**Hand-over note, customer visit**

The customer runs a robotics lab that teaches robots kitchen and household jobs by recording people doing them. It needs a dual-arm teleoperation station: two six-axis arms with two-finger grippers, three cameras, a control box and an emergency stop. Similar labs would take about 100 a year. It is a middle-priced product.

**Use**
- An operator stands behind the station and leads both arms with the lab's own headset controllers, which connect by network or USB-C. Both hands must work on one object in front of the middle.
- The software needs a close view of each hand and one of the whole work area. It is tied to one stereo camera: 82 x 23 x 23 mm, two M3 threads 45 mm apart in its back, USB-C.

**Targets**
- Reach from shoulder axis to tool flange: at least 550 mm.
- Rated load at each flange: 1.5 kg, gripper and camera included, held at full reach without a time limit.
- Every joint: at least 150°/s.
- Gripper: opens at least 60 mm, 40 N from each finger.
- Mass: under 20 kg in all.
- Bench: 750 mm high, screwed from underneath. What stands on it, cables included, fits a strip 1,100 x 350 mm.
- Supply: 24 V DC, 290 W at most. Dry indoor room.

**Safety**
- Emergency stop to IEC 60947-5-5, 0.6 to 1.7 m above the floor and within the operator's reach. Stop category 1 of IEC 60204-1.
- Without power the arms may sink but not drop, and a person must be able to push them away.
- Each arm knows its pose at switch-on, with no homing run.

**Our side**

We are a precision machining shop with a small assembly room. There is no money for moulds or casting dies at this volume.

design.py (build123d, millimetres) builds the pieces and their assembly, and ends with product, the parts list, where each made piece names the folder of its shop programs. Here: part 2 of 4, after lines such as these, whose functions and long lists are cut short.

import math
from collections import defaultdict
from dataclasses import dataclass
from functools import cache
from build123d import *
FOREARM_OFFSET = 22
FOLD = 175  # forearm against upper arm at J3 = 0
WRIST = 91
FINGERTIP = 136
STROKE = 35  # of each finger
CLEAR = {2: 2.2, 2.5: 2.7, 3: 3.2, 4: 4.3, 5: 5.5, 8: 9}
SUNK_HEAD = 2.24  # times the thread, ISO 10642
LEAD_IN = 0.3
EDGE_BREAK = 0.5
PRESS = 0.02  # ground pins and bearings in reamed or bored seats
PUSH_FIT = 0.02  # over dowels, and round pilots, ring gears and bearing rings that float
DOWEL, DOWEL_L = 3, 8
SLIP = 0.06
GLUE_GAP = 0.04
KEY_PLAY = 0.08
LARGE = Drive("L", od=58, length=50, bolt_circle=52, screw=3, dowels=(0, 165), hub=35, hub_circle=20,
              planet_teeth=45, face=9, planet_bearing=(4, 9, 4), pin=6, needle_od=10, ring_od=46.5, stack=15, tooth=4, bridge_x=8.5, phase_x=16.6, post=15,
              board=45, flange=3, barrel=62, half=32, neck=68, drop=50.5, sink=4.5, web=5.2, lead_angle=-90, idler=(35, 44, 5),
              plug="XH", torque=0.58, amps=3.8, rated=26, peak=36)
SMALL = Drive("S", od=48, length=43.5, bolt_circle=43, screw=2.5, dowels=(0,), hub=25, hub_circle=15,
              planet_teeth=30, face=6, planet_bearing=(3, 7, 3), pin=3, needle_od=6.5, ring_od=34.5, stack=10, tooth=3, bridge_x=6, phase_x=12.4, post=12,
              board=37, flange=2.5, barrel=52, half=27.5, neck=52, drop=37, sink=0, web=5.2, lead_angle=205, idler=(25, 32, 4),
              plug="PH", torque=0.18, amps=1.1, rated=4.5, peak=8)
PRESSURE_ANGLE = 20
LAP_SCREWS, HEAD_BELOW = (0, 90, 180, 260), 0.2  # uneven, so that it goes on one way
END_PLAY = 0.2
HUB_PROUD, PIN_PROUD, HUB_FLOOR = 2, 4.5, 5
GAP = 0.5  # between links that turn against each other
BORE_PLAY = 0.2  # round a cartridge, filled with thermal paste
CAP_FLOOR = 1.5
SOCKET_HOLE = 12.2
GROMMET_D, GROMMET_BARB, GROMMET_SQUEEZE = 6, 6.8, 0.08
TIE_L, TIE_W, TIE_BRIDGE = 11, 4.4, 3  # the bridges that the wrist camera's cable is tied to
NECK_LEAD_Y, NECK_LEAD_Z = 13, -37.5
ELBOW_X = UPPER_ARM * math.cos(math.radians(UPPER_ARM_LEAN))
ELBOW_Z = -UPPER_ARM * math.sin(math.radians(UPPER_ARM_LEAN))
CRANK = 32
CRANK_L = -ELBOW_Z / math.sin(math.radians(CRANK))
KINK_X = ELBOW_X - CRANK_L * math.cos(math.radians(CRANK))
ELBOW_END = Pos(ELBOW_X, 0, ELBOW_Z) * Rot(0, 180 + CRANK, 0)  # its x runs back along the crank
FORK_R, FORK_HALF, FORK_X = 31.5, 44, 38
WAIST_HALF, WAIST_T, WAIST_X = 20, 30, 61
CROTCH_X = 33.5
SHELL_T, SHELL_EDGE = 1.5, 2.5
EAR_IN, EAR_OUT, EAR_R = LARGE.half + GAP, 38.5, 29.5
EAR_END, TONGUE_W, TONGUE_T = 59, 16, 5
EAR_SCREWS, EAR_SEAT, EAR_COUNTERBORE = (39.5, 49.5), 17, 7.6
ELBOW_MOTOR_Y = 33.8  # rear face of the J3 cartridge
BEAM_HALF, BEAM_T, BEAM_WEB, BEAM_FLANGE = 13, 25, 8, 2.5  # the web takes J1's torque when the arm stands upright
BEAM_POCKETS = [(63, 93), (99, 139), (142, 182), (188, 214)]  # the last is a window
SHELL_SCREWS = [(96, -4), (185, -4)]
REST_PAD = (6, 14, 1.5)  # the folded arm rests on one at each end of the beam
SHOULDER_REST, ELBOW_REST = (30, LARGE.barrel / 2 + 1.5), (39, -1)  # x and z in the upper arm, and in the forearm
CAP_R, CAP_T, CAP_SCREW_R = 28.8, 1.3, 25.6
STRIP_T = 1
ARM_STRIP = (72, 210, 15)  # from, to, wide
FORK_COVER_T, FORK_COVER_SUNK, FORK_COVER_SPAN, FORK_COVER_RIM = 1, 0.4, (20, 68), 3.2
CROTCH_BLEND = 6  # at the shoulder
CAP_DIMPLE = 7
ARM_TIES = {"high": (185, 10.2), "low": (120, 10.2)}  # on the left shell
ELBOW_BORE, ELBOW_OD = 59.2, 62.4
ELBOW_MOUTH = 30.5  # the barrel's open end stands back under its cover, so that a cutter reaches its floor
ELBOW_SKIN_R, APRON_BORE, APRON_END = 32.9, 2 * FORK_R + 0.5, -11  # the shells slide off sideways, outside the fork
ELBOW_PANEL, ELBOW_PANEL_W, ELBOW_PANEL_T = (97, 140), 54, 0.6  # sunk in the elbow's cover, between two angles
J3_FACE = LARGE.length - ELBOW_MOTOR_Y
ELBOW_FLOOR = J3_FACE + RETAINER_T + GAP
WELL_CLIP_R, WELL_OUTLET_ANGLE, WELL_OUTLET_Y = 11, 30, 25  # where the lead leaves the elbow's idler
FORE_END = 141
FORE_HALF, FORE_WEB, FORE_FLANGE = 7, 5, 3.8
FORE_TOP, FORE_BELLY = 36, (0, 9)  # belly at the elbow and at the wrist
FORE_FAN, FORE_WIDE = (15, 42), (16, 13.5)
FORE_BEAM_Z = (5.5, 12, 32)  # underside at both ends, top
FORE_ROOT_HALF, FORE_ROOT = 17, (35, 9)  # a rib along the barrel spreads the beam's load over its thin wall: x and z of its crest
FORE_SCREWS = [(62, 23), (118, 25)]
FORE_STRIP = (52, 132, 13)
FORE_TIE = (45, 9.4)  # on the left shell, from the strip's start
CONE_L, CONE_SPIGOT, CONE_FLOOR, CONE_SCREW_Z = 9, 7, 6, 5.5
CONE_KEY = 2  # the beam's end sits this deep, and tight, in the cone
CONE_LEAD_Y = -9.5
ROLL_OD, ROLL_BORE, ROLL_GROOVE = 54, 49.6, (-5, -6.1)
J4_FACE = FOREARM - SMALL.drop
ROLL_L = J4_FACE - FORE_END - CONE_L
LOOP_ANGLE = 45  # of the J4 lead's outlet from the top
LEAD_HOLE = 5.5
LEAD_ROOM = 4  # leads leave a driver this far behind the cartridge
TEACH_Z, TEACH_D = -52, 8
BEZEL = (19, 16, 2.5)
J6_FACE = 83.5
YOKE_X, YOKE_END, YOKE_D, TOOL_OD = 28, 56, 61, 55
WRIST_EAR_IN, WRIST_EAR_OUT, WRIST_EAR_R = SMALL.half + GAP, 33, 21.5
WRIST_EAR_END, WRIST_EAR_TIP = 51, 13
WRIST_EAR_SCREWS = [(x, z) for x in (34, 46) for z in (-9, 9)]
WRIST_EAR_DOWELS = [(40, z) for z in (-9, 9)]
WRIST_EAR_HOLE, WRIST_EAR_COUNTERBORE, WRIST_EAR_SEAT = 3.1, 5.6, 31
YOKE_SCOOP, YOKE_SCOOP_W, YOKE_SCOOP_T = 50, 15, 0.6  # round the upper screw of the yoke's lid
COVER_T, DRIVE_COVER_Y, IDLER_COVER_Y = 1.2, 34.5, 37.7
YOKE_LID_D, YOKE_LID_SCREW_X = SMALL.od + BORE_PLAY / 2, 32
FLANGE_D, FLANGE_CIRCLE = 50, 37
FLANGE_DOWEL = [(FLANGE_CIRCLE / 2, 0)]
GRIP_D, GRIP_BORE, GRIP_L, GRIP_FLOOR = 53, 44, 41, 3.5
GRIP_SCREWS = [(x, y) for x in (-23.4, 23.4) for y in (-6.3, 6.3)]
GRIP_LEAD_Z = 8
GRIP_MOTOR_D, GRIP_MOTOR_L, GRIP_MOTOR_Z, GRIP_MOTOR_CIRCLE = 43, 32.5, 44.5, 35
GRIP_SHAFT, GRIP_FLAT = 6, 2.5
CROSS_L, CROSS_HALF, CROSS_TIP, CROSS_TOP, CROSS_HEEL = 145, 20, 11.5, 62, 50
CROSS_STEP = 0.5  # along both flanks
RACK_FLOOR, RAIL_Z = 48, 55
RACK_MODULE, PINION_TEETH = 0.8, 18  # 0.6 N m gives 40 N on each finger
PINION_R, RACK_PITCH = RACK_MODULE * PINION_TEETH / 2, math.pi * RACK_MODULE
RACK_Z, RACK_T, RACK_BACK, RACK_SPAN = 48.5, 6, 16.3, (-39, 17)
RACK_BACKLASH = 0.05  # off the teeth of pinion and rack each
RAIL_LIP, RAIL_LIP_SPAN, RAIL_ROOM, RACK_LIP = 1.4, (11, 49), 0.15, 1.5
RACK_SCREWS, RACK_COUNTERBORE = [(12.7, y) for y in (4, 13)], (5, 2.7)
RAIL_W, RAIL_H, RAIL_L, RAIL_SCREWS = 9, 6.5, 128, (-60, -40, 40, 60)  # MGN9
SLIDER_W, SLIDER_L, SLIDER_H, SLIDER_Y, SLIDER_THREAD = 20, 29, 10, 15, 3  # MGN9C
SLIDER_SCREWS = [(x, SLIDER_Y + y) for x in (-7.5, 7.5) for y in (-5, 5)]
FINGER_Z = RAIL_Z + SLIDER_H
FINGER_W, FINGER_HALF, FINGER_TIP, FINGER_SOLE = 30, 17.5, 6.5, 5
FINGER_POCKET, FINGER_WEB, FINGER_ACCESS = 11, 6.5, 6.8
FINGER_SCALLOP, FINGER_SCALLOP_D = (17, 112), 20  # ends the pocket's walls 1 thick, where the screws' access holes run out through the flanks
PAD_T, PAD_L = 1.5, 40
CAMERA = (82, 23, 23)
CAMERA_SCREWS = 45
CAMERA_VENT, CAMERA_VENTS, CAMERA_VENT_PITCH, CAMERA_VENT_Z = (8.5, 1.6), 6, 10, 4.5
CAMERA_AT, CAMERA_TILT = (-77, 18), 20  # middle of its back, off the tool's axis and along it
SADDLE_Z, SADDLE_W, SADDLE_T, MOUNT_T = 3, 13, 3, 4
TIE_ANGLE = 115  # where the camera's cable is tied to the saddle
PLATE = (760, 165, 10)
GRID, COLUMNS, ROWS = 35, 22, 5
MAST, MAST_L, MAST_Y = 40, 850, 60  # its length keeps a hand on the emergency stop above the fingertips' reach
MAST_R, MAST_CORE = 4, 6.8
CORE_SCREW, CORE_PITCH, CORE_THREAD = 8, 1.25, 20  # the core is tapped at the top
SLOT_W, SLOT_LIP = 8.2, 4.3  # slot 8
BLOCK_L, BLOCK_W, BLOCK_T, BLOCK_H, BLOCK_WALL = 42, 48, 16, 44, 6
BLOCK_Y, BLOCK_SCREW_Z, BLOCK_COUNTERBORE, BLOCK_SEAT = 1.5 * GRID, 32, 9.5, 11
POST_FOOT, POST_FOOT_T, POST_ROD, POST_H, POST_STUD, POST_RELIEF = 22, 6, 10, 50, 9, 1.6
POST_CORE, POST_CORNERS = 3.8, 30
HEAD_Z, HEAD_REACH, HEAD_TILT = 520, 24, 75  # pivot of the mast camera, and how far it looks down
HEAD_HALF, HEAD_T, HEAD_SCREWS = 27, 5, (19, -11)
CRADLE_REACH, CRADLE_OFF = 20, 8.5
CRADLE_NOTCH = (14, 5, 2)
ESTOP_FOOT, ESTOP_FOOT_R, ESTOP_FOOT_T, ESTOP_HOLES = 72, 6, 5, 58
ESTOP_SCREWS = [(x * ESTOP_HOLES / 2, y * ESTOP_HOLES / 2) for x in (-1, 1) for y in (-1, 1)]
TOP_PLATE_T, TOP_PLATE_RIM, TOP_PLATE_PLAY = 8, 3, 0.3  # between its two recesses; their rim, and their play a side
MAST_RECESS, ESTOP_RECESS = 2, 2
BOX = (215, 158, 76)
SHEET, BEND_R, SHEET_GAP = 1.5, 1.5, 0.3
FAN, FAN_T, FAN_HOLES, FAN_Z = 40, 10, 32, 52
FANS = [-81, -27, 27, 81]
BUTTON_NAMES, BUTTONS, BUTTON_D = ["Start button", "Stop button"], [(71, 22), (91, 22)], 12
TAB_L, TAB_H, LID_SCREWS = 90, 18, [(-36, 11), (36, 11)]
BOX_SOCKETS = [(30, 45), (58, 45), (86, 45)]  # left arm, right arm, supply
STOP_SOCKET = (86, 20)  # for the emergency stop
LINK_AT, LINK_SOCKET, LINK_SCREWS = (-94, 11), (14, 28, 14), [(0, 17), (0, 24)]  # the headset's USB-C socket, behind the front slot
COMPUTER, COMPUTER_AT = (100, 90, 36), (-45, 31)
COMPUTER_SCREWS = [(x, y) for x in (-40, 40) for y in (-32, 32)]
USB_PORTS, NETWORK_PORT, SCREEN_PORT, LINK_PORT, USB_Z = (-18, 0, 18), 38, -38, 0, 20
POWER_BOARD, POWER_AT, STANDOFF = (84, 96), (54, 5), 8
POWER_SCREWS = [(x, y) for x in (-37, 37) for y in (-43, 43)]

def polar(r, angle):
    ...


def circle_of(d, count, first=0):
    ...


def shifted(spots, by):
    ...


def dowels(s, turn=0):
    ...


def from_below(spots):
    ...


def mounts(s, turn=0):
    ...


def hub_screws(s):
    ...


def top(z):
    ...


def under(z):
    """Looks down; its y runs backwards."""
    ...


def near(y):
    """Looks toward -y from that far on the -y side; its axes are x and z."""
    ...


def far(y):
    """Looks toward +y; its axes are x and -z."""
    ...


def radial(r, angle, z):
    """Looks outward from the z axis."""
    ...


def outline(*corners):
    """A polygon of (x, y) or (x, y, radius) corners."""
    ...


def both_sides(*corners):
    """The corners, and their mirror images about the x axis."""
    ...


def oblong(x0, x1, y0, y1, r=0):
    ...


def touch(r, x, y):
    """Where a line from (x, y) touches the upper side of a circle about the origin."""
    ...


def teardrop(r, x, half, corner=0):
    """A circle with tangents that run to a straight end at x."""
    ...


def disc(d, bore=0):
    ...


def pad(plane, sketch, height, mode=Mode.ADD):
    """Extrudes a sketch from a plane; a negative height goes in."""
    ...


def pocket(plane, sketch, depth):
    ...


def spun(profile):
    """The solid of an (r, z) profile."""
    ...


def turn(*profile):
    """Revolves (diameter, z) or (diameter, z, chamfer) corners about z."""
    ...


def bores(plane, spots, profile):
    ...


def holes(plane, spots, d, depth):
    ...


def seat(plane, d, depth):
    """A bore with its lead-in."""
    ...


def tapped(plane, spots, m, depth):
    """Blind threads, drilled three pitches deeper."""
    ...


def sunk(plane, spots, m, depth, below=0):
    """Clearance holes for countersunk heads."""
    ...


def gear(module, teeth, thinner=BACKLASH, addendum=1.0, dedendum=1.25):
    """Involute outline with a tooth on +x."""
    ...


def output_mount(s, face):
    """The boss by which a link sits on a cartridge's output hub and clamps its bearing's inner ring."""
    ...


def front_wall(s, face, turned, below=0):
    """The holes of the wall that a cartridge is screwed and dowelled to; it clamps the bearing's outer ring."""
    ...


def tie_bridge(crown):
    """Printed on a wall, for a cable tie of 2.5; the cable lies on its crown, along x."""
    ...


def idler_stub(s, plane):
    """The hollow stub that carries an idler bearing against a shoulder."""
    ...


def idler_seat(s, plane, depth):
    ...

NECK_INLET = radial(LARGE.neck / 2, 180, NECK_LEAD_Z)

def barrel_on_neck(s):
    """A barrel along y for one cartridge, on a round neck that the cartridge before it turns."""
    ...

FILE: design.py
def make_shoulder():
    s = LARGE
    with BuildPart() as part:
        barrel_on_neck(s)
        pocket(far(s.neck / 2), oblong(-3.5, 3.5, 0, -NECK_LEAD_Z, 3.2), s.neck / 2 - NECK_LEAD_Y)  # way for the lead
        holes(NECK_INLET, [(0, 0)], GROMMET_D, (s.neck - s.well) / 2 + 1)
    return part.part


def wrist_inlet():
    """Where the lead from the forearm enters the wrist housing."""
    x, z = polar(1, SMALL.lead_angle)
    y = SMALL.length + SMALL.flange - SMALL.half + LEAD_ROOM - 0.5
    return Plane((x * SMALL.barrel / 2, y, z * SMALL.barrel / 2), (0, 1, 0), (x, 0, z))


def make_wrist_housing():
    with BuildPart() as part:
        barrel_on_neck(SMALL)
        holes(wrist_inlet(), [(0, 0)], GROMMET_D, 4)
    return part.part


def make_barrel_cover(s):
    """Closes the screwdriver's way to the hub, on a bead of silicone that peels off."""
    with BuildPart() as part:
        pad(near(s.half), disc(s.barrel, s.od + BORE_PLAY), -2 * s.half)
        pad(top(0), disc(s.well - 0.3), s.barrel, Mode.INTERSECT)
    return part.part


def make_idler_cap(s):
    """Closes a barrel behind the driver, and carries the fork's second bearing."""
    with BuildPart() as part:
        turn((s.board + 1, 0), (s.od + 0.1, 0, LEAD_IN), (s.od + 0.1, s.cap_h), (0, s.cap_h), (0, s.cap_h - CAP_FLOOR), (s.board + 1, s.cap_h - CAP_FLOOR))
        idler_stub(s, top(s.cap_h))
        seat(top(s.cap_h + GAP + s.idler[2]), s.hub - 3, s.cap_h)
        pocket(under(0), oblong(0, s.od, -s.od / 6, s.od / 6), s.cap_h - CAP_FLOOR)
        sunk(top(s.cap_h), mounts(s), s.screw, s.cap_h)
    return part.part


# ================================================================ upper arm
def from_elbow(x, z):
    spot = (ELBOW_END * Pos(x, 0, z)).position
    return spot.X, spot.Z


def kink(z):
    """The crank's corner, z off the beam's middle."""
    return KINK_X + z * math.tan(math.radians(CRANK / 2)), z


def fork_flank(wall):
    """In plan, all that lies beside a fork and the waist, from a wall's thickness under their skin."""
    lean = wall * math.tan(math.radians(22.5))
    return outline((-100, FORK_HALF - wall), (FORK_X - lean, FORK_HALF - wall, 10 - wall),
                   (WAIST_X - lean, WAIST_HALF - wall, 10 + wall), (400, WAIST_HALF - wall), (400, 60), (-100, 60))


def make_fork_cover(more=0):
    """Runs from a joint's cap down the fork's slope, on the +y side; it is bonded in a recess of the shell."""
    r, t = FORK_R - FORK_COVER_RIM + more, WAIST_T / 2 - FORK_COVER_RIM + more
    start, end = FORK_COVER_SPAN[0] - more, FORK_COVER_SPAN[1] + more
    x, z = touch(r, WAIST_X, t)
    with BuildPart() as part:
        with BuildSketch() as side:
            add(outline(*both_sides((start, z + (t - z) * (start - x) / (WAIST_X - x)), (WAIST_X, t), (end, t, 3))))
            Circle(CAP_R + 0.3 - 2 * more, mode=Mode.SUBTRACT)
        pad(far(0), side.sketch, 50)
        pad(top(-50), fork_flank(FORK_COVER_SUNK), 100, Mode.INTERSECT)
        pad(top(-50), fork_flank(FORK_COVER_SUNK - FORK_COVER_T), 100, Mode.SUBTRACT)
    return part.part


@cache
def upper_arm_body(wall):
    """The skin of the upper arm, or the room that lies a wall's thickness inside it."""
    r, t = FORK_R - wall, WAIST_T / 2 - wall
    x, z = touch(r, WAIST_X, t)
    inner, outer = (touch(r, CRANK_L + kink(side)[0] - KINK_X, t) for side in (-t, t))
    with BuildPart() as waist:
        flank = fork_flank(wall)
        pad(top(-300), flank, 600)
        pad(Plane(ELBOW_END).offset(-300), flank, 600, Mode.INTERSECT)
    with BuildPart() as part:
        with BuildSketch() as side:
            add(outline((x, -z), (WAIST_X, -t, 60), (*kink(-t), 4 + wall), from_elbow(*inner), from_elbow(outer[0], -outer[1]),
                        (*kink(t), 30 - wall), (WAIST_X, t, 60), (x, z)))
            with Locations((0, 0), (ELBOW_X, ELBOW_Z)):
                Circle(r)
        pad(near(50), side.sketch, -100)
        add([waist.part, waist.part.mirror(Plane.XZ)], mode=Mode.SUBTRACT)
        fillet([e for e in part.edges() if is_rim(e, side.sketch)], SHELL_EDGE - wall)
    return part.part


def is_rim(edge, side):
    """Whether an edge runs along a side view's outline, on one flank."""
    a, b, middle = edge @ 0, edge @ 1, edge @ 0.5
    return a.Y * b.Y > 0 and side.face().outer_wire().distance_to((middle.X, middle.Z, 0)) < 0.01


def cap_screws():
    return circle_of(2 * CAP_SCREW_R, 2, 90)


@cache
def make_upper_shell_right():
    start, end, wide = ARM_STRIP
    with BuildPart() as part:
        add(upper_arm_body(0))
        add(upper_arm_body(SHELL_T), mode=Mode.SUBTRACT)
        split(bisect_by=near(0.15))
        for fork, corner in ((Location(), (CROTCH_X, -EAR_IN, CROTCH_BLEND)), (ELBOW_END, (CROTCH_X, -EAR_IN))):
            pocket(Plane(fork).offset(50), outline((-50, 0), (-50, -EAR_IN), corner, (CROTCH_X, 0)), 100)
            add(fork * Rot(180, 0, 0) * make_fork_cover(0.2), mode=Mode.SUBTRACT)
            holes(Plane(fork * near(FORK_HALF).location), [(0, 0)], 2 * CAP_R + 0.3, 2 * SHELL_T)
        pocket(Plane(ELBOW_END * near(BEAM_HALF + GAP).location), oblong(0, CROTCH_X + 3, 0, 50), BEAM_HALF + GAP)  # for the heel
        pad(near(WAIST_HALF - 1), oblong(start - 1.5, end + 1.5, -wide / 2 - 1.5, wide / 2 + 1.5, 4), -STRIP_T - 0.2)
        for x, z in SHELL_SCREWS:
            pad(near(BEAM_HALF), Pos(x, z) * disc(7), WAIST_HALF - BEAM_HALF - 1)
        pocket(near(WAIST_HALF), oblong(start - 0.2, end + 0.2, -wide / 2 - 0.2, wide / 2 + 0.2, 3), STRIP_T)
        sunk(near(WAIST_HALF - STRIP_T), SHELL_SCREWS, 2.5, WAIST_HALF)
    return part.part


def arm_tie(name):
    return far(WAIST_HALF + TIE_BRIDGE).location * Pos(ARM_TIES[name])


def make_upper_shell_left():
    with BuildPart() as part:
        add(make_upper_shell_right())
        mirror(about=Plane.XZ, mode=Mode.REPLACE)
        for name in ARM_TIES:
            tie_bridge(Plane(arm_tie(name)))
    return part.part


def make_side_strip(start, end, wide):
    """Hides the shell's screws, on tape that peels off."""
    with BuildPart() as part:
        pad(top(0), oblong(0, end - start, -wide / 2, wide / 2, 3), STRIP_T)
    return part.part


def make_joint_cap():
    high = FORK_HALF - EAR_OUT
    with BuildPart() as part:
        turn((0, high - CAP_T), (2 * CAP_R, high - CAP_T), (2 * CAP_R, high), (45, high), (43, high + 0.7), (38, high + 0.7),
             (36, high), (20, high), (18, high + 0.5), (CAP_DIMPLE, high + 0.5), (CAP_DIMPLE - 1.6, high - 0.3), (0, high - 0.3))
        with BuildSketch():
            with Locations(cap_screws()):
                Circle(2.8)
        extrude(amount=high)
        sunk(top(high), cap_screws(), 2, high)
    return part.part


def heels():
    """The seats of the rest pads, from the shoulder and from the elbow: they meet the shoulder's deck at J2 = 0 and the forearm at J3 = 0."""
    return [turned * Pos(x, 0, z - REST_PAD[2]) for turned, (x, z) in ((Location(), SHOULDER_REST), (Rot(0, FOLD - 180 - CRANK, 0), ELBOW_REST))]


def make_rest_pad():
    length, width, thick = REST_PAD
    with BuildPart() as part:
        pad(top(0), oblong(-length / 2, length / 2, -width / 2, width / 2, 1), thick)
    return part.part


def make_upper_beam():
    t, root = BEAM_T / 2, (CROTCH_X, TONGUE_W / 2 + 2)
    (a, b), (c, d) = ([tuple((heel * Pos(way * REST_PAD[0] / 2, 0)).position)[::2] for way in (-1, 1)] for heel in heels())
    with BuildPart() as part:
        pad(near(BEAM_HALF), outline((CROTCH_X, -t), (*kink(-t), 10), (*from_elbow(d[0], t), 5.2), from_elbow(*d), from_elbow(*c), from_elbow(*root),
                                     from_elbow(CROTCH_X, -t), (*kink(t), 28), (b[0], t, 5.2), b, a, (a[0], 20), (*root, 5.2)), -2 * BEAM_HALF)
        for side in (near(BEAM_HALF), far(BEAM_HALF)):
            for x0, x1 in BEAM_POCKETS:
                web = 0 if (x0, x1) == BEAM_POCKETS[-1] else BEAM_WEB
                pocket(side, oblong(x0, x1, BEAM_FLANGE - t, t - BEAM_FLANGE, 5.2), BEAM_HALF - web / 2)
            for fork in (Location(), ELBOW_END):
                face = Plane(fork * side.location)
                pocket(face, oblong(0, EAR_END + 1, -TONGUE_W / 2, TONGUE_W / 2, 5.2), TONGUE_T + END_PLAY)
                holes(face, [(x, 0) for x in EAR_SCREWS], 4, BEAM_HALF)
        tapped(near(BEAM_HALF), SHELL_SCREWS, 2.5, 7)
        tapped(far(BEAM_HALF), [(x, -z) for x, z in SHELL_SCREWS], 2.5, 7)
    return part.part


def fork_ear():
    """A ring on the joint's axis, cranked in to a tongue that keys it to the beam."""
    pad(near(EAR_OUT), teardrop(EAR_R, EAR_END, BEAM_T / 2), BEAM_HALF - EAR_OUT)
    pad(top(-EAR_R), outline((-EAR_R, -EAR_OUT), (CROTCH_X + 1.5, -EAR_OUT, 6), (EAR_END, -BEAM_HALF - 1), (EAR_END, -BEAM_HALF),
                             (CROTCH_X, -BEAM_HALF), (CROTCH_X, -EAR_IN), (-EAR_R, -EAR_IN)), 2 * EAR_R, Mode.INTERSECT)
    half = (TONGUE_W - KEY_PLAY) / 2
    pad(near(BEAM_HALF), outline(*both_sides((CROTCH_X, half), (EAR_END, half, 5.2))), -TONGUE_T)
    holes(near(EAR_OUT), [(x, 0) for x in EAR_SCREWS], EAR_COUNTERBORE, EAR_OUT - EAR_SEAT)
    holes(near(EAR_SEAT), [(x, 0) for x in EAR_SCREWS], CLEAR[4], EAR_SEAT)
    holes(near(EAR_OUT), cap_screws(), 2, EAR_OUT - EAR_IN)


def make_drive_ear():
    with BuildPart() as part:
        fork_ear()
        face = LARGE.half - LARGE.flange
        output_mount(LARGE, near(face))
        holes(near(EAR_OUT), [(0, 0)], LARGE.well, EAR_OUT - face - HUB_FLOOR)
    return part.part


def make_idler_ear():
    with BuildPart() as part:
        fork_ear()
        idler_seat(LARGE, far(-EAR_IN), EAR_OUT - EAR_IN)
    return part.part


def make_motor_ear():
    with BuildPart() as part:
        fork_ear()
        pocket(far(-EAR_IN), oblong(-40, EAR_R, -40, 40), ELBOW_MOTOR_Y - EAR_IN)
        holes(near(EAR_OUT), [(0, 0)], LARGE.board + 1, EAR_OUT)
        holes(near(EAR_OUT), mounts(LARGE), CLEAR[LARGE.screw], EAR_OUT)
        holes(near(EAR_OUT), from_below(dowels(LARGE)), DOWEL + PUSH_FIT, EAR_OUT - EAR_IN)
    return part.part


# ================================================================ forearm
ALONG_X = Rot(0, 90, 0)  # turns a piece's z onto the link's x, and its x downward
CONE = Pos(FORE_END, 0, FOREARM_OFFSET) * ALONG_X
ROLL = Pos(J4_FACE, 0, FOREARM_OFFSET) * ALONG_X
ROLL_OUTLET = radial(ROLL_OD / 2, 180 - LOOP_ANGLE, -SMALL.length - LEAD_ROOM)
ELBOW_OUTLET = Plane(near(0).location * radial(LARGE.hub / 2 + 3, WELL_OUTLET_ANGLE, WELL_OUTLET_Y).location)
TEACH = radial(ROLL_OD / 2, 180, TEACH_Z)
FORE_TAPER = math.degrees(math.atan2(FORE_WIDE[0] - FORE_WIDE[1], FORE_END - FORE_FAN[1]))


def fore_half(x):
    return FORE_WIDE[0] - (x - FORE_FAN[1]) * math.tan(math.radians(FORE_TAPER))


def fore_strip(side):
    """The floor under a side strip of the forearm, on the -y or the +y side."""
    start = FORE_STRIP[0]
    flank = near(0) if side < 0 else far(0)
    return Pos(start, side * (fore_half(start) - STRIP_T), FOREARM_OFFSET) * Rot(0, 0, -side * FORE_TAPER) * flank.location


def make_forearm():
    s = LARGE
    low, high, back = FORE_BEAM_Z
    end = FORE_END + CONE_KEY
    rest_x, rest_z = ELBOW_REST[0] + REST_PAD[0] / 2, ELBOW_REST[1]
    with BuildPart() as part:
        pad(near(s.half), disc(ELBOW_OD), -s.half - ELBOW_MOUTH)
        with BuildSketch() as beam:
            Circle(ELBOW_OD / 2)
            add(outline((0, rest_z), (rest_x, rest_z), (rest_x, low, 5.2), (FORE_END, high), (end, high), (end, back), (FORE_END, back), (0, ELBOW_OD / 2)))
            fillet(beam.vertices().sort_by_distance((ELBOW_OD / 2, rest_z, 0))[0], 5.2)
        pad(near(FORE_HALF), beam.sketch, -2 * FORE_HALF)
        with BuildSketch() as root:
            add(beam.sketch)
            add(outline((0, 0), (FORE_ROOT[0], -FORE_ROOT[1]), FORE_ROOT, touch(ELBOW_OD / 2, *FORE_ROOT)), mode=Mode.INTERSECT)
        pad(near(FORE_ROOT_HALF), root.sketch, -2 * FORE_ROOT_HALF)
        ribs = [35, *(x for x, _ in FORE_SCREWS)]
        for x0, x1 in zip(ribs, ribs[1:]):
            bay = oblong(x0 + 3, x1 - 3, low + FORE_FLANGE + (x1 - 43) * (high - low) / (FORE_END - 40), back - FORE_FLANGE - 0.5, 5.2)
            for y in (FORE_HALF, -FORE_WEB / 2):
                pocket(near(y), bay, FORE_HALF - FORE_WEB / 2)
        holes(near(FORE_HALF), FORE_SCREWS, 2.5, 2 * FORE_HALF)
        tapped(Plane(CONE).offset(CONE_KEY), circle_of(2 * CONE_SCREW_Z, 2), 4, 9)
        seat(far(ELBOW_MOUTH), ELBOW_BORE, ELBOW_MOUTH + ELBOW_FLOOR)
        output_mount(s, near(J3_FACE))
        idler_stub(s, near(s.half))
        mouth = s.half + GAP + s.idler[2]
        seat(near(mouth), s.well, mouth - J3_FACE - HUB_FLOOR)
        sunk(near(J3_FACE + HUB_FLOOR), hub_screws(s), s.screw, HUB_FLOOR)  # flush heads, as the lead coils over them
        with BuildSketch() as groove:  # lightens the end wall, and lets the lead out into the shell
            add(disc(ELBOW_BORE - 3, s.hub + 6))
            with Locations(Rot(0, 0, WELL_OUTLET_ANGLE) * Pos(30, 0)):
                Rectangle(12, 16)
        pocket(near(s.half), groove.sketch, s.half - ELBOW_FLOOR - 2)
        holes(ELBOW_OUTLET, [(0, 0)], GROMMET_D, 6)
    return part.part


@cache
def forearm_body(wall):
    """The skin of the forearm's beam, which fans out onto the barrel; or the room inside it."""
    end, back = FORE_END - 0.2 + wall, FORE_TOP - wall
    with BuildPart() as part:
        side = outline((0, FORE_BELLY[0] - 3 + wall), (end, FORE_BELLY[1] + wall), (end, back), (FORE_FAN[1] + 12, back, 100),
                       (0, ELBOW_SKIN_R + 0.2 - wall))
        pad(near(LARGE.half), side, -2 * LARGE.half)
        pad(top(-10), outline(*both_sides((0, LARGE.half - 0.3 - wall), (FORE_FAN[0] - 0.3 * wall, LARGE.half - 0.3 - wall, 14 - wall),
                                          (FORE_FAN[1] - 0.3 * wall, FORE_WIDE[0] - wall, 20 + wall), (end, FORE_WIDE[1] - wall))), 60, Mode.INTERSECT)
        fillet([e for e in part.edges() if is_rim(e, side) and 0.1 < e.center().X < end - 0.1], 4 - wall)
    return part.part


def sector(a, b):
    """A wide wedge between two angles."""
    return outline((0, 0), *(polar(100, a + (b - a) * k / 4) for k in range(5)))


def make_elbow_cover():
    """Wraps the barrel where the forearm's shells leave it bare."""
    half, outside = LARGE.half, 2 * ELBOW_SKIN_R
    with BuildPart() as part:
        pad(near(half), disc(outside, ELBOW_OD + 0.2), -2 * half)
        pocket(near(half), sector(APRON_END - 0.5, 90.5), 2 * half)
        with BuildSketch() as panel:
            add(disc(outside + 2, outside - 2 * ELBOW_PANEL_T))
            add(sector(*ELBOW_PANEL), mode=Mode.INTERSECT)
        pocket(near(ELBOW_PANEL_W / 2), panel.sketch, ELBOW_PANEL_W)
    return part.part


@cache
def make_forearm_shell_right():
    start, end, wide = FORE_STRIP
    floor = Plane(fore_strip(-1))
    with BuildPart() as part:
        with BuildSketch() as apron:  # lies on the front of the barrel
            Circle(ELBOW_SKIN_R)
            add(sector(APRON_END, 90), mode=Mode.INTERSECT)
        pad(near(LARGE.half), apron.sketch, -2 * LARGE.half)
        add(forearm_body(0))
        add(forearm_body(SHELL_T), mode=Mode.SUBTRACT)
        holes(near(LARGE.half), [(0, 0)], APRON_BORE, 2 * LARGE.half)
        pocket(near(FORE_HALF + 0.3), oblong(0, ELBOW_REST[0] + REST_PAD[0] / 2 + 1, -10, FORE_BEAM_Z[0]), 2 * FORE_HALF)  # for the rest
        pocket(near(FORE_ROOT_HALF + GAP), oblong(0, FORE_ROOT[0] + GAP, -10, FORE_BEAM_Z[0]), 2 * FORE_ROOT_HALF)  # for the root
        split(bisect_by=near(0.15))
        pad(floor.offset(0.3), oblong(-1.5, end - start + 1.5, -wide / 2 - 1.5, wide / 2 + 1.5, 4), -1.5)
        for x, z in FORE_SCREWS:
            pad(near(FORE_HALF), Pos(x, z) * disc(7), fore_half(x) - FORE_HALF - 1.3)
        pocket(floor.offset(2), oblong(-0.2, end - start + 0.2, -wide / 2 - 0.2, wide / 2 + 0.2, 3), 2)
        for x, z in FORE_SCREWS:
            holes(near(fore_half(x)), [(x, z)], SUNK_HEAD * 2.5, STRIP_T + 0.2)
            sunk(near(fore_half(x) - STRIP_T - 0.2), [(x, z)], 2.5, 10)
    return part.part


def fore_tie():
    return fore_strip(1) * Pos(*FORE_TIE, STRIP_T + TIE_BRIDGE)


def make_forearm_shell_left():
    with BuildPart() as part:
        add(make_forearm_shell_right())
        mirror(about=Plane.XZ, mode=Mode.REPLACE)
        tie_bridge(Plane(fore_tie()))
    return part.part


def make_forearm_cone():
    end, spigot, high = CONE_L + CONE_SPIGOT, ROLL_BORE - SLIP, FORE_BEAM_Z[2] - FORE_BEAM_Z[1]
    with BuildPart() as part:
        turn((0, 0), (ROLL_OD - 12, 0), (ROLL_OD, 6), (ROLL_OD, CONE_L), (spigot, CONE_L), (spigot, end, LEAD_IN),
             (spigot - 8, end), (spigot - 8, CONE_FLOOR), (0, CONE_FLOOR))
        with BuildSketch() as key:
            Rectangle(high + SLIP, 2 * FORE_HALF - PRESS)
            with GridLocations(high - 2, 2 * FORE_HALF - 2, 2, 2):
                Circle(1.7)
        pocket(under(0), key.sketch, CONE_KEY)
        holes(top(CONE_FLOOR), circle_of(2 * CONE_SCREW_Z, 2), CLEAR[4], CONE_FLOOR)
        holes(top(CONE_FLOOR), [(0, CONE_LEAD_Y)], LEAD_HOLE, CONE_FLOOR)  # for the lead
        for angle in range(0, 360, 90):
            holes(radial(spigot / 2, angle, CONE_L + CONE_SPIGOT / 2), [(0, 0)], 2.5, 5)
    return part.part


def make_roll_housing():
    s, (z0, z1) = SMALL, ROLL_GROOVE
    bore = s.od + BORE_PLAY
    with BuildPart() as part:
        turn((0, s.flange), (ROLL_OD, s.flange, 1), (ROLL_OD, z0), (ROLL_OD - 1, z0), (ROLL_OD - 1, z1), (ROLL_OD, z1),
             (ROLL_OD, -ROLL_L, LEAD_IN), (ROLL_BORE, -ROLL_L, LEAD_IN), (ROLL_BORE, -8), (bore, -6), (bore, 0), (0, 0))
        front_wall(s, top(0), 180 - LOOP_ANGLE)
        for angle in range(0, 360, 90):
            sunk(radial(ROLL_OD / 2, angle, CONE_SPIGOT / 2 - ROLL_L), [(0, 0)], 2.5, 4)
        holes(TEACH, [(0, 0)], TEACH_D, 4)
        holes(ROLL_OUTLET, [(0, 0)], GROMMET_D, 4)
    return part.part


def make_button_bezel():
    """Guards the teach button, on tape that peels off."""
    length, width, high = BEZEL
    with BuildPart() as part:
        pad(top(high), oblong(-length / 2, length / 2, -width / 2, width / 2, 5), -2 * high)
        fillet(part.edges().group_by(Axis.Z)[-1], 1)
        holes(Plane.YZ.offset(length), [(0, -ROLL_OD / 2)], ROLL_OD, 2 * length)
        holes(top(high), [(0, 0)], TEACH_D + 3.2, 2 * high)
    return part.part


# ================================================================ wrist
TOOL = Pos(J6_FACE, 0, 0) * ALONG_X
TOOL_OUTLET = radial(YOKE_D / 2, -45, -SMALL.length - LEAD_ROOM)
WRIST_LEAD_X = J6_FACE - SMALL.length - LEAD_ROOM
YOKE_LID_SEATS = {0: WRIST_EAR_IN, 180: WRIST_EAR_IN - YOKE_SCOOP_T}

def make_tool_housing():
    """Holds J6; its z runs along the tool from the cartridge's face."""
    s, half = SMALL, WRIST_EAR_IN
    back, step, bore = YOKE_X - J6_FACE, YOKE_END - J6_FACE, s.od + BORE_PLAY
    with BuildPart() as part:
        turn((0, s.flange), (TOOL_OD, s.flange, 1), (TOOL_OD, step + 6), (YOKE_D, step), (YOKE_D, back), (bore, back, LEAD_IN), (bore, 0), (0, 0))
        pad(top(back), oblong(-half, half, -half, half), WRIST, Mode.INTERSECT)
        front_wall(s, top(0), 90)
        for angle in (90, 270):
            holes(radial(half, angle, -J6_FACE), WRIST_EAR_SCREWS, 2.5, 8)
        holes(radial(half, 270, -J6_FACE), WRIST_EAR_DOWELS, DOWEL - PRESS, 8)
        pocket(radial(half, 180, -J6_FACE), oblong(0, YOKE_SCOOP, -YOKE_SCOOP_W / 2, YOKE_SCOOP_W / 2, 7), YOKE_SCOOP_T)
        holes(TOOL_OUTLET, [(0, 0)], GROMMET_D, 8)
        holes(radial(half, 90, -J6_FACE), [(WRIST_LEAD_X, 0)], GROMMET_D, 6)  # for the lead
        for angle in (0, 180):
            holes(radial(half, angle, -J6_FACE), [(YOKE_LID_SCREW_X, 0)], CLEAR[2.5], 5)
    return part.part


def make_yoke_lid():
    """Closes the tool housing behind its driver."""
    d = YOKE_LID_D
    with BuildPart() as part:
        pad(top(0), disc(d), 1.5)
        with BuildSketch():
            Circle(d / 2)
            Rectangle(d - 9, d, mode=Mode.SUBTRACT)
            Rectangle(d, 8, mode=Mode.INTERSECT)
        extrude(amount=7)
        for angle in (0, 180):
            holes(radial(d / 2, angle, YOKE_LID_SCREW_X - YOKE_X), [(0, 0)], 2.5, 5)
    return part.part


def wrist_ear():
    pad(near(WRIST_EAR_IN), teardrop(WRIST_EAR_R, WRIST_EAR_END, WRIST_EAR_TIP, 4), WRIST_EAR_OUT - WRIST_EAR_IN)
    holes(near(WRIST_EAR_OUT), WRIST_EAR_SCREWS, WRIST_EAR_COUNTERBORE, WRIST_EAR_OUT - WRIST_EAR_SEAT)
    holes(near(WRIST_EAR_SEAT), WRIST_EAR_SCREWS, WRIST_EAR_HOLE, WRIST_EAR_SEAT - WRIST_EAR_IN)


def make_wrist_drive_ear():
    face = SMALL.half - SMALL.flange
    with BuildPart() as part:
        wrist_ear()
        holes(near(WRIST_EAR_OUT), WRIST_EAR_DOWELS, DOWEL + PUSH_FIT, WRIST_EAR_OUT - WRIST_EAR_IN)
        output_mount(SMALL, near(face))
        pocket(near(WRIST_EAR_OUT), disc(SMALL.well, 6), WRIST_EAR_OUT - face - HUB_FLOOR)
        holes(near(WRIST_EAR_OUT), [(0, 0)], 2.5, 8)
    return part.part


IDLER_COVER_SCREW = (WRIST_EAR_END - 5, 0)


def make_wrist_idler_ear():
    with BuildPart() as part:
        wrist_ear()
        idler_seat(SMALL, far(-WRIST_EAR_IN), 5)
        pocket(near(WRIST_EAR_OUT), oblong(WRIST_LEAD_X - 9, WRIST_LEAD_X + 4.5, -4.5, 4.5, 3.2), 5)
        holes(near(WRIST_EAR_OUT), [IDLER_COVER_SCREW], 2.5, 5)
    return part.part


def make_ear_cover(outside, screw):
    def shape(more):
        return teardrop(WRIST_EAR_R + more, WRIST_EAR_END + more, WRIST_EAR_TIP + 0.85 * more, 4 + more)

    with BuildPart() as part:
        pad(near(WRIST_EAR_IN + 0.2), shape(0.3 + COVER_T), outside - WRIST_EAR_IN - 0.2)
        fillet(part.edges().group_by(Axis.Y)[0], 1.5)
        pocket(near(outside - COVER_T), shape(0.3), 10)
        pad(near(WRIST_EAR_OUT), Pos(screw) * disc(6), outside - WRIST_EAR_OUT - 0.5)
        holes(near(outside), [screw], CLEAR[2.5], 5)
    return part.part


def make_tool_flange():
    s, face = SMALL, WRIST - J6_FACE
    with BuildPart() as part:
        turn((0, s.flange + GAP), (FLANGE_D, s.flange + GAP, LEAD_IN), (FLANGE_D, face, LEAD_IN), (0, face))
        output_mount(s, top(0))
        seat(top(face), s.hub, face - HUB_FLOOR)
        holes(top(face), circle_of(FLANGE_CIRCLE, 4, 45), 3, face)
        holes(top(face), FLANGE_DOWEL, DOWEL - PRESS, face)
    return part.part


# ================================================================ gripper: z along the tool, y along the rail, -x up
GRIP_INLET = radial(GRIP_D / 2, -45, GRIP_LEAD_Z)


def make_gripper_shell():
    pilot = SMALL.hub - SLIP
    with BuildPart() as part:
        turn((21, -1.5), (pilot, -1.5, LEAD_IN), (pilot, 0), (GRIP_D, 0, 1), (GRIP_D, GRIP_L), (GRIP_BORE, GRIP_L, LEAD_IN),
             (GRIP_BORE, GRIP_FLOOR), (21, GRIP_FLOOR))
        holes(top(GRIP_FLOOR), circle_of(FLANGE_CIRCLE, 4, 45), CLEAR[3], GRIP_FLOOR)
        holes(top(GRIP_FLOOR), FLANGE_DOWEL, DOWEL + PUSH_FIT, GRIP_FLOOR)
        tapped(top(GRIP_L), GRIP_SCREWS, 2.5, 6)
        holes(GRIP_INLET, [(0, 0)], GROMMET_D, 6)
        for angle in (90, 270):
            holes(radial(GRIP_D / 2, angle, SADDLE_Z + SADDLE_W / 2), [(0, 0)], 3, 6)
    return part.part


def make_gripper_motor():
    with BuildPart() as part:
        pad(top(0), disc(GRIP_MOTOR_D), -GRIP_MOTOR_L)
        chamfer(part.edges().filter_by(GeomType.CIRCLE), 0.5)
        pad(top(-GRIP_MOTOR_L), Rot(0, 0, -45) * oblong(-8, 0, -6, 6), -7)  # socket
        holes(top(0), [(0, 0)], 12.2, 8)
        holes(top(0), circle_of(GRIP_MOTOR_CIRCLE, 4, 45), 3, 6)
    return part.part


def shaft_section(more=0):
    with BuildSketch() as sketch:
        Circle((GRIP_SHAFT + more) / 2)
        split(bisect_by=Plane.YZ.offset(GRIP_FLAT + more / 2), keep=Keep.BOTTOM)
    return sketch.sketch


def make_gripper_motor_shaft():
    with BuildPart() as part:
        pad(top(-7.8), disc(12), 7.8 + RACK_Z - GRIP_MOTOR_Z)
        pad(top(0), shaft_section(), RACK_Z + RACK_T - GRIP_MOTOR_Z)
    return part.part


def make_pinion():
    with BuildPart() as part:
        pad(top(0), gear(RACK_MODULE, PINION_TEETH, RACK_BACKLASH), RACK_T)
        pocket(top(RACK_T), shaft_section(GLUE_GAP), RACK_T)
    return part.part


def rail_lips():
    """The rail's datum flank is pushed against one pair while its screws are tightened; the other pair stands clear, and only leads it in."""
    half = RAIL_W / 2
    with BuildPart() as part:
        pad(top(RAIL_Z), oblong(half, half + RAIL_LIP, *RAIL_LIP_SPAN), RAIL_LIP)
        pad(top(RAIL_Z), oblong(-half - RAIL_LIP, -half - RAIL_ROOM, *RAIL_LIP_SPAN), RAIL_LIP)
        chamfer(part.edges().group_by(Axis.Z)[-1].filter_by(Axis.Y).sort_by(Axis.X)[1:3], LEAD_IN)
        mirror(about=Plane.XZ)
    return part.part


def make_crosspiece():
    end, racks_end = CROSS_L / 2, RACK_SPAN[1] + STROKE + 2.5
    sliders_end, channel = SLIDER_Y + SLIDER_L / 2 + STROKE, FINGER_HALF + 0.5
    with BuildPart() as part:
        pad(top(GRIP_L), outline(*both_sides((-CROSS_HALF, racks_end, 20), (-CROSS_TIP, end, 3), (CROSS_TIP, end, 3), (CROSS_HALF, racks_end, 20))), CROSS_TOP - GRIP_L)
        with BuildSketch() as collar:
            Circle(GRIP_D / 2)
            Rectangle(2 * CROSS_HALF, GRIP_D + 2)
            fillet([v for v in collar.vertices() if 1 < abs(v.Y) < GRIP_D / 2], 7.2)
        pad(top(GRIP_L), collar.sketch, RACK_FLOOR - GRIP_L)
        for way in (1, -1):
            pocket(Plane.YZ.offset(30), outline((way * 28, GRIP_L), (way * end, GRIP_L), (way * end, CROSS_HEEL)), 60)
            pocket(top(CROSS_TOP), Pos(way * CROSS_HALF, 0) * oblong(-CROSS_STEP, CROSS_STEP, -end, end), CROSS_TOP - CROSS_HEEL)
        pocket(top(CROSS_TOP), oblong(-12.7, 12.7, -sliders_end, sliders_end, 2.6), CROSS_TOP - RAIL_Z)
        pocket(top(CROSS_TOP), oblong(-channel, channel, -racks_end, racks_end, 2.6), CROSS_TOP - RAIL_Z)
        for angle in (0, 180):
            pocket(top(RAIL_Z), Rot(0, 0, angle) * oblong(RAIL_W / 2 + RAIL_LIP, channel, -racks_end, racks_end, 2.6), RAIL_Z - RACK_FLOOR)
        add(rail_lips())
        seat(under(GRIP_L), GRIP_MOTOR_D + PUSH_FIT, GRIP_MOTOR_Z - GRIP_L)
        holes(top(RAIL_Z), [(0, 0)], 2 * PINION_R + 4, RAIL_Z)
        sunk(top(RACK_FLOOR), circle_of(GRIP_MOTOR_CIRCLE, 4, 45), 3, 5)
        holes(top(RACK_FLOOR), GRIP_SCREWS, CLEAR[2.5], RACK_FLOOR)
        first, *inner, final = [(0, y) for y in RAIL_SCREWS]
        tapped(top(RAIL_Z), inner, 3, 6)
        holes(top(RAIL_Z), [first, final], 3, RAIL_Z - GRIP_L)  # tapped through, as the sloped back leaves no floor for a blind thread
    return part.part


def make_rail():
    with BuildPart() as part:
        pad(top(0), oblong(-RAIL_W / 2, RAIL_W / 2, -RAIL_L / 2, RAIL_L / 2), RAIL_H)
        for x in (-RAIL_W / 2, RAIL_W / 2):
            pocket(near(RAIL_L / 2), oblong(x - 0.8, x + 0.8, 3.8, 5.4), RAIL_L)
        spots = [(0, y) for y in range(RAIL_SCREWS[0], RAIL_SCREWS[-1] + 1, 20)]
        bores(top(RAIL_H), spots, [(3, 0), (3, -3.5), (1.75, -3.5), (1.75, -RAIL_H)])
    return part.part


def make_slider():
    half = RAIL_W / 2 + 0.04
    with BuildPart() as part:
        with BuildSketch() as section:
            add(oblong(-SLIDER_W / 2, SLIDER_W / 2, 2, SLIDER_H))
            add(oblong(-half, half, 0, RAIL_H + 0.04), mode=Mode.SUBTRACT)
            with Locations((-half, 4.6), (half, 4.6)):
                Rectangle(1.52, 1.52)
        pad(near(SLIDER_L / 2 - SLIDER_Y), section.sketch, -SLIDER_L)
        tapped(top(SLIDER_H), SLIDER_SCREWS, 3, SLIDER_THREAD)
    return part.part


def rack_gaps():
    return [k * RACK_PITCH for k in range(-15, 3)]


def make_rack():
    slope, tip = math.tan(math.radians(PRESSURE_ANGLE)), PINION_R - RACK_MODULE
    half, deep = RACK_PITCH / 4 + RACK_BACKLASH / 2, 1.25 * RACK_MODULE
    gap = outline(*both_sides((tip, half + RACK_MODULE * slope), (PINION_R + deep, half - deep * slope)))
    with BuildPart() as part:
        with BuildSketch():
            add(oblong(tip, RACK_BACK, *RACK_SPAN))
            with Locations([(0, y) for y in rack_gaps()]):
                add(gap, mode=Mode.SUBTRACT)
        extrude(amount=RACK_T)
        holes(under(0), from_below(RACK_SCREWS), *RACK_COUNTERBORE)
        holes(under(0), from_below(RACK_SCREWS), CLEAR[2.5], RACK_T)
    return part.part


FINGER_KNEE = FINGER_Z + 9


def finger_half(z):
    return FINGER_TIP + (FINGER_HALF - FINGER_TIP) * (FINGERTIP - z) / (FINGERTIP - FINGER_KNEE)


def make_finger():
    leg = RACK_Z + RACK_T
    with BuildPart() as part:
        pad(Plane.YZ.offset(-FINGER_HALF), outline((0.4, FINGER_Z), (FINGER_W, FINGER_Z), (FINGER_W, FINGER_Z + 6, 3), (17, FINGER_Z + 20, 30),
                                                   (5, FINGERTIP, 1.5), (PAD_T, FINGERTIP), (PAD_T, FINGERTIP - PAD_L), (0.4, FINGERTIP - PAD_L)), 2 * FINGER_HALF)
        for way in (1, -1):
            pocket(near(0), outline((way * FINGER_HALF, FINGER_KNEE), (way * FINGER_HALF, FINGERTIP), (way * FINGER_TIP, FINGERTIP)), FINGER_W)
        pad(top(leg), oblong(SLIDER_W / 2, FINGER_HALF, 0.4, RACK_SPAN[1]), FINGER_Z - leg)
        pad(top(leg), oblong(RACK_BACK, FINGER_HALF, 0.4, RACK_SPAN[1]), -RACK_LIP)
        sole, nose = FINGER_Z + FINGER_SOLE, FINGERTIP - 14
        side = [(FINGER_POCKET, sole, 2.6), (FINGER_POCKET, sole + 28, 10), (6, nose, 2.6)]
        pocket(near(-FINGER_WEB), outline(*side, *[(-x, z, r) for x, z, r in side[::-1]]), FINGER_W)
        holes(top(FINGERTIP), SLIDER_SCREWS, FINGER_ACCESS, FINGERTIP - sole)
        holes(Plane.YZ.offset(FINGER_HALF), [FINGER_SCALLOP], FINGER_SCALLOP_D, 2 * FINGER_HALF)
        holes(top(sole), SLIDER_SCREWS, CLEAR[3], FINGER_SOLE)
        tapped(under(leg), from_below(RACK_SCREWS), 2.5, 7)
    return part.part


def make_finger_pad():
    root = finger_half(FINGERTIP - PAD_L + 2)
    with BuildPart() as part:
        pad(top(0), outline(*both_sides((2, root, 1), (PAD_L, FINGER_TIP, 1))), PAD_T)
    return part.part


# ================================================================ cameras
WRIST_CAMERA = Pos(CAMERA_AT[0], 0, CAMERA_AT[1]) * Rot(0, CAMERA_TILT, 0) * Rot(0, 0, 90)
SADDLE_TIE = radial(GRIP_D / 2 + SADDLE_T + TIE_BRIDGE, TIE_ANGLE, SADDLE_Z + SADDLE_W / 2)


def camera_screws():
    return circle_of(CAMERA_SCREWS, 2)


def make_camera():
    """It looks along z from its back, which has two M3 threads."""
    wide, high, deep = CAMERA
    with BuildPart() as part:
        pad(top(0), oblong(-wide / 2, wide / 2, -high / 2, high / 2, 8), deep)
        fillet(part.edges().group_by(Axis.Z)[0], 2.5)
        fillet(part.edges().group_by(Axis.Z)[-1], 1)
        pocket(top(deep), oblong(2 - wide / 2, wide / 2 - 2, 2 - high / 2, high / 2 - 2, 6), 1)
        holes(under(0), camera_screws(), 3, 5)
        with BuildSketch() as vents:
            with GridLocations(CAMERA_VENT_PITCH, 1, CAMERA_VENTS, 1):
                SlotOverall(*CAMERA_VENT)
        for flank, z in ((near, CAMERA_VENT_Z), (far, -CAMERA_VENT_Z)):
            pocket(flank(high / 2), Pos(0, z) * vents.sketch, 1.5)
    return part.part


def make_camera_window():
    wide, high, deep = CAMERA
    with BuildPart() as part:
        pad(top(deep), oblong(2 - wide / 2, wide / 2 - 2, 2 - high / 2, high / 2 - 2, 6), -1)
        holes(top(deep), [(-29, 0), (-8, 0), (16, 0), (29, 0)], 8, 0.5)
    return part.part


def make_camera_bracket():
    r, wide, high = GRIP_D / 2, CAMERA[0] / 2 - 3, CAMERA[1] / 2
    lug = r + SADDLE_T + 1.5
    with BuildPart() as part:
        with BuildSketch(top(SADDLE_Z)):
            Circle(r + SADDLE_T)
            split(bisect_by=Plane.YZ, keep=Keep.BOTTOM)
            RectangleRounded(12, 2 * lug, 1.5)
        extrude(amount=SADDLE_W)
        tie_bridge(SADDLE_TIE)
        pad(Plane(WRIST_CAMERA), oblong(-wide, wide, -high - 2, high, 5), -MOUNT_T)
        root = Plane((-14, 0, SADDLE_Z + SADDLE_W / 2), (0, 1, 0), (-1, 0, 0))
        crown = Plane(WRIST_CAMERA * Pos(0, 1 - high, -MOUNT_T / 2) * Rot(-90, 0, 0))
        loft([root * oblong(-20, 20, -4, 4), crown * oblong(4 - wide, wide - 4, -MOUNT_T / 2, MOUNT_T / 2)])
        holes(top(GRIP_L), [(0, 0)], GRIP_D + 0.1, GRIP_L)
        pocket(top(GRIP_L), oblong(0, r, -r - 0.05, r + 0.05), GRIP_L)
        holes(Plane(WRIST_CAMERA), camera_screws(), CLEAR[3], MOUNT_T)
        for angle in (90, 270):
            holes(radial(lug, angle, SADDLE_Z + SADDLE_W / 2), [(0, 0)], CLEAR[3], 6)
    return part.part


def make_mast_bracket():
    """Its origin is the pivot; the mast lies toward +y."""
    wide = HEAD_HALF + HEAD_T
    with BuildPart() as part:
        pad(near(-HEAD_REACH), outline((-wide, -20, 3), (wide, -20, 3), (wide, 23, 2), (MAST / 2 - 2, 23, 2), (MAST / 2 - 2, 33, 3),
                                       (2 - MAST / 2, 33, 3), (2 - MAST / 2, 23, 2), (-wide, 23, 2)), HEAD_T)
        for x in (-wide, HEAD_HALF):
            pad(Plane.YZ.offset(x), outline((HEAD_REACH, -17), (-14, -3, 3), (-14, 21, 19), (HEAD_REACH, 21)), HEAD_T)
        holes(Plane.YZ.offset(wide), [(0, 0)], CLEAR[3], 2 * wide)
        holes(near(HEAD_T - HEAD_REACH), [(0, z) for z in HEAD_SCREWS], CLEAR[5], HEAD_T)
    return part.part


def make_camera_cradle():
    """Its origin is the pivot; the camera sits toward +z."""
    wide, high = CAMERA[0] / 2 - 5, CAMERA[1] / 2 + 1.5
    with BuildPart() as part:
        pad(top(CRADLE_REACH), oblong(-wide, wide, CRADLE_OFF - high, CRADLE_OFF + high, 3), -MOUNT_T)
        for x in (-HEAD_HALF, HEAD_HALF - 7):
            pad(Plane((x, 0, 0), (0, 0, 1), (1, 0, 0)), teardrop(5.5, CRADLE_REACH - 1, 4.5), 7)
        long, back, deep = CRADLE_NOTCH
        pocket(top(CRADLE_REACH), Pos(0, CRADLE_OFF + high) * oblong(-long / 2, long / 2, -back, back, 2), deep)
        holes(top(CRADLE_REACH), shifted(camera_screws(), (0, CRADLE_OFF)), CLEAR[3], MOUNT_T)
        holes(Plane.YZ.offset(HEAD_HALF), [(0, 0)], 4, 2 * HEAD_HALF)
    return part.part


# ================================================================ plate and mast
def make_plate():
    length, width, thick = PLATE
    m, mouth = 5, 5 + 2 * LEAD_IN  # M5, countersunk on both faces
    hole = spun([(0, 0), (mouth / 2, 0), (m / 2, LEAD_IN), (m / 2, thick - LEAD_IN), (mouth / 2, thick), (0, thick)])
    with BuildPart() as part:
        with BuildSketch():
            RectangleRounded(length, width, 5)
        extrude(amount=thick)
        chamfer(part.edges().filter_by(Plane.XY), EDGE_BREAK)
        with GridLocations(GRID, GRID, COLUMNS, ROWS):
            add(hole, mode=Mode.SUBTRACT)
    return part.part


def mast_section():
    half, lip = MAST / 2, MAST / 2 - SLOT_LIP
    slot = outline(*both_sides((7.8, 4.5, 1), (13.3, 10, 1), (lip, 10, 0.5), (lip, SLOT_W / 2, 0.5), (half + 1, SLOT_W / 2)))
    with BuildSketch() as sketch:
        RectangleRounded(MAST, MAST, MAST_R)
        Circle(MAST_CORE / 2, mode=Mode.SUBTRACT)
        with PolarLocations(0, 4):
            add(slot, mode=Mode.SUBTRACT)
        with GridLocations(30, 30, 2, 2):
            RectangleRounded(6, 6, 2, mode=Mode.SUBTRACT)
    return sketch.sketch


def make_mast():
    with BuildPart() as part:
        pad(top(0), mast_section(), MAST_L)
        holes(top(MAST_L), [(0, 0)], CORE_SCREW, CORE_THREAD)
    return part.part


def make_mast_top_plate():
    """Its origin is on the mast's end. One recess keeps it from turning there, and the other locates the emergency stop"""
    crown = TOP_PLATE_T + ESTOP_RECESS

    def square(side, r, over):
        half = side / 2 + over
        return oblong(-half, half, -half, half, r + over)

    with BuildPart() as part:
        pad(top(crown), square(ESTOP_FOOT, ESTOP_FOOT_R, TOP_PLATE_RIM), -crown - MAST_RECESS)
        pocket(top(crown), square(ESTOP_FOOT, ESTOP_FOOT_R, TOP_PLATE_PLAY), ESTOP_RECESS)
        pocket(under(-MAST_RECESS), square(MAST, MAST_R, TOP_PLATE_PLAY), MAST_RECESS)
        faces = part.faces().sort_by(Axis.Z)
        chamfer([edge for face in (faces[0], faces[-1]) for edge in face.inner_wires()[0].edges()], EDGE_BREAK)
        sunk(top(TOP_PLATE_T), [(0, 0)], CORE_SCREW, TOP_PLATE_T, HEAD_BELOW)
        holes(top(TOP_PLATE_T), ESTOP_SCREWS, 4, TOP_PLATE_T + MAST_RECESS)
    return part.part


BLOCK_SCREWS = [(1.5 * GRID - MAST / 2, way * GRID / 2) for way in (-1, 1)]
BLOCK_MAST_SCREWS = [(way * (MAST_Y - BLOCK_Y), BLOCK_SCREW_Z) for way in (1, -1)]  # one for each side of the mast


def make_mast_angle():
    with BuildPart() as part:
        pad(near(BLOCK_W / 2), outline((0, 0), (BLOCK_L, 0), (BLOCK_L, BLOCK_T, 3), (BLOCK_WALL, BLOCK_T, 5.2),
                                       (BLOCK_WALL, BLOCK_H, 3), (0, BLOCK_H)), -BLOCK_W)
        holes(top(BLOCK_T), BLOCK_SCREWS, BLOCK_COUNTERBORE, BLOCK_T - BLOCK_SEAT)
        holes(top(BLOCK_T), BLOCK_SCREWS, CLEAR[5], BLOCK_T)
        holes(Plane.YZ.offset(BLOCK_WALL), BLOCK_MAST_SCREWS, CLEAR[5], BLOCK_WALL)
    return part.part


def make_post():
    with BuildPart() as part:
        turn((0, -POST_STUD), (5, -POST_STUD, 0.5), (5, -POST_RELIEF), (POST_CORE, -POST_RELIEF), (POST_CORE, 0), (POST_CORNERS, 0),
             (POST_CORNERS, POST_FOOT_T), (POST_ROD, POST_FOOT_T), (POST_ROD, POST_H, 1), (0, POST_H))
        pad(top(-POST_STUD), oblong(-POST_FOOT / 2, POST_FOOT / 2, -POST_FOOT / 2, POST_FOOT / 2), POST_H + POST_STUD, Mode.INTERSECT)
    return part.part


# ================================================================ control box
TRAY_HALF = BOX[0] / 2 - SHEET
BOX_FRONT = near(BOX[1] / 2)


def channel(half, high):
    """The section of a sheet with both edges bent up."""
    inner = half - SHEET
    return outline((-half, high), (-half, 0, BEND_R + SHEET), (half, 0, BEND_R + SHEET), (half, high),
                   (inner, high), (inner, SHEET, BEND_R), (-inner, SHEET, BEND_R), (-inner, high))


def fan_screws(count=2):
    return circle_of(FAN_HOLES * math.sqrt(2), count, 45)


def fan_grille():
    with BuildSketch() as sketch:
        for d in (19, 28, 37):
            add(disc(d, d - 6))
        for angle in (45, 135):
            Rectangle(FAN, 2, rotation=angle, mode=Mode.SUBTRACT)
    return sketch.sketch


def make_box_tray():
    deep, wall_half = BOX[1] / 2, TRAY_HALF - SHEET_GAP
    high, back = BOX[2] - SHEET - SHEET_GAP, near(SHEET - BOX[1] / 2)
    with BuildPart() as part:
        pad(Plane.YZ.offset(-wall_half), channel(deep, high), 2 * wall_half)
        fillet(part.edges().filter_by(Axis.Y).group_by(Axis.Z)[-1], 2)
        for angle in (0, 180):  # reliefs beside the tabs
            pocket(top(SHEET), Rot(0, 0, angle) * oblong(TRAY_HALF - 5, BOX[0], -TAB_L / 2 - 2, TAB_L / 2 + 2), SHEET)
        pad(near(TAB_L / 2), channel(TRAY_HALF, TAB_H), -TAB_L)
        with BuildSketch() as front:
            for x in FANS:
                add(Pos(x, FAN_Z) * fan_grille())
                with Locations(shifted(fan_screws(), (x, FAN_Z))):
                    Circle(CLEAR[3] / 2)
            with Locations(BUTTONS):
                Circle(BUTTON_D / 2 + 0.1)
            with Locations((-14, 19)):
                with GridLocations(7, 7, 20, 3):
                    Circle(2)
            with Locations(LINK_AT):
                SlotOverall(13, 4)
        pocket(BOX_FRONT, front.sketch, SHEET)
        holes(back, [*BOX_SOCKETS, STOP_SOCKET], SOCKET_HOLE, SHEET)
        pocket(back, Pos(COMPUTER_AT[0], SHEET + USB_Z) * oblong(-49, 49, -9, 9, 2), SHEET)
        holes(top(SHEET), shifted(COMPUTER_SCREWS, COMPUTER_AT) + shifted(LINK_SCREWS, (LINK_AT[0], -deep)), CLEAR[3], SHEET)
        holes(top(SHEET), shifted(POWER_SCREWS, POWER_AT), 4.2, SHEET)
        holes(Plane.YZ.offset(TRAY_HALF), LID_SCREWS, 4.2, BOX[0])
    return part.part


def make_box_lid():
    """Drawn as it lies on the brake, top down."""
    with BuildPart() as part:
        pad(near(BOX[1] / 2), channel(BOX[0] / 2, BOX[2]), -BOX[1])
        holes(Plane.YZ.offset(BOX[0] / 2), [(y, BOX[2] - z) for y, z in LID_SCREWS], 3.6, BOX[0])
    return part.part


def make_fan():
    with BuildPart() as part:
        with BuildSketch():
            RectangleRounded(FAN, FAN, 3)
            add(disc(FAN - 2, 18), mode=Mode.SUBTRACT)
            with PolarLocations(14, 7):
                Rectangle(12, 3, rotation=20)
        extrude(amount=FAN_T)
        holes(top(FAN_T), fan_screws(4), 3.4, FAN_T)
    return part.part


def make_computer():
    length, width, high = COMPUTER
    with BuildPart() as part:
        pad(top(0), oblong(-length / 2, length / 2, -width / 2, width / 2, 3), high)
        chamfer(part.edges().group_by(Axis.Z)[0], 1)
        with BuildSketch(top(high)):
            with GridLocations(8, 1, 11, 1):
                Rectangle(5, width)
        extrude(amount=-8, mode=Mode.SUBTRACT)
        holes(under(0), COMPUTER_SCREWS, 3, 6)
        for x, wide, tall in (*((x, 13, 6) for x in USB_PORTS), (NETWORK_PORT, 12, 10), (SCREEN_PORT, 15, 5.5)):
            pocket(far(width / 2), Pos(x, -USB_Z) * oblong(-wide / 2, wide / 2, -tall / 2, tall / 2), 1)
        pocket(near(width / 2), Pos(LINK_PORT, USB_Z) * oblong(-6.5, 6.5, -3, 3), 1)
    return part.part


def make_link_socket():
    """A moulded USB-C socket on the box's floor; its origin is under the front wall's outside, and its nose stands through the slot."""
    wide, deep, high = LINK_SOCKET
    with BuildPart() as part:
        pad(top(0), oblong(-wide / 2, wide / 2, SHEET + 0.2, deep), high)
        chamfer(part.edges().filter_by(Axis.X).group_by(Axis.Y)[0], 1.5)
        pad(near(GAP), Pos(0, LINK_AT[1] - SHEET) * oblong(-6.3, 6.3, -1.8, 1.8, 1.7), -2 * SHEET)
        pocket(near(GAP), Pos(0, LINK_AT[1] - SHEET) * oblong(-4.2, 4.2, -1.3, 1.3, 1.2), 6.2)
        holes(under(0), from_below(LINK_SCREWS), 3, 6)
    return part.part
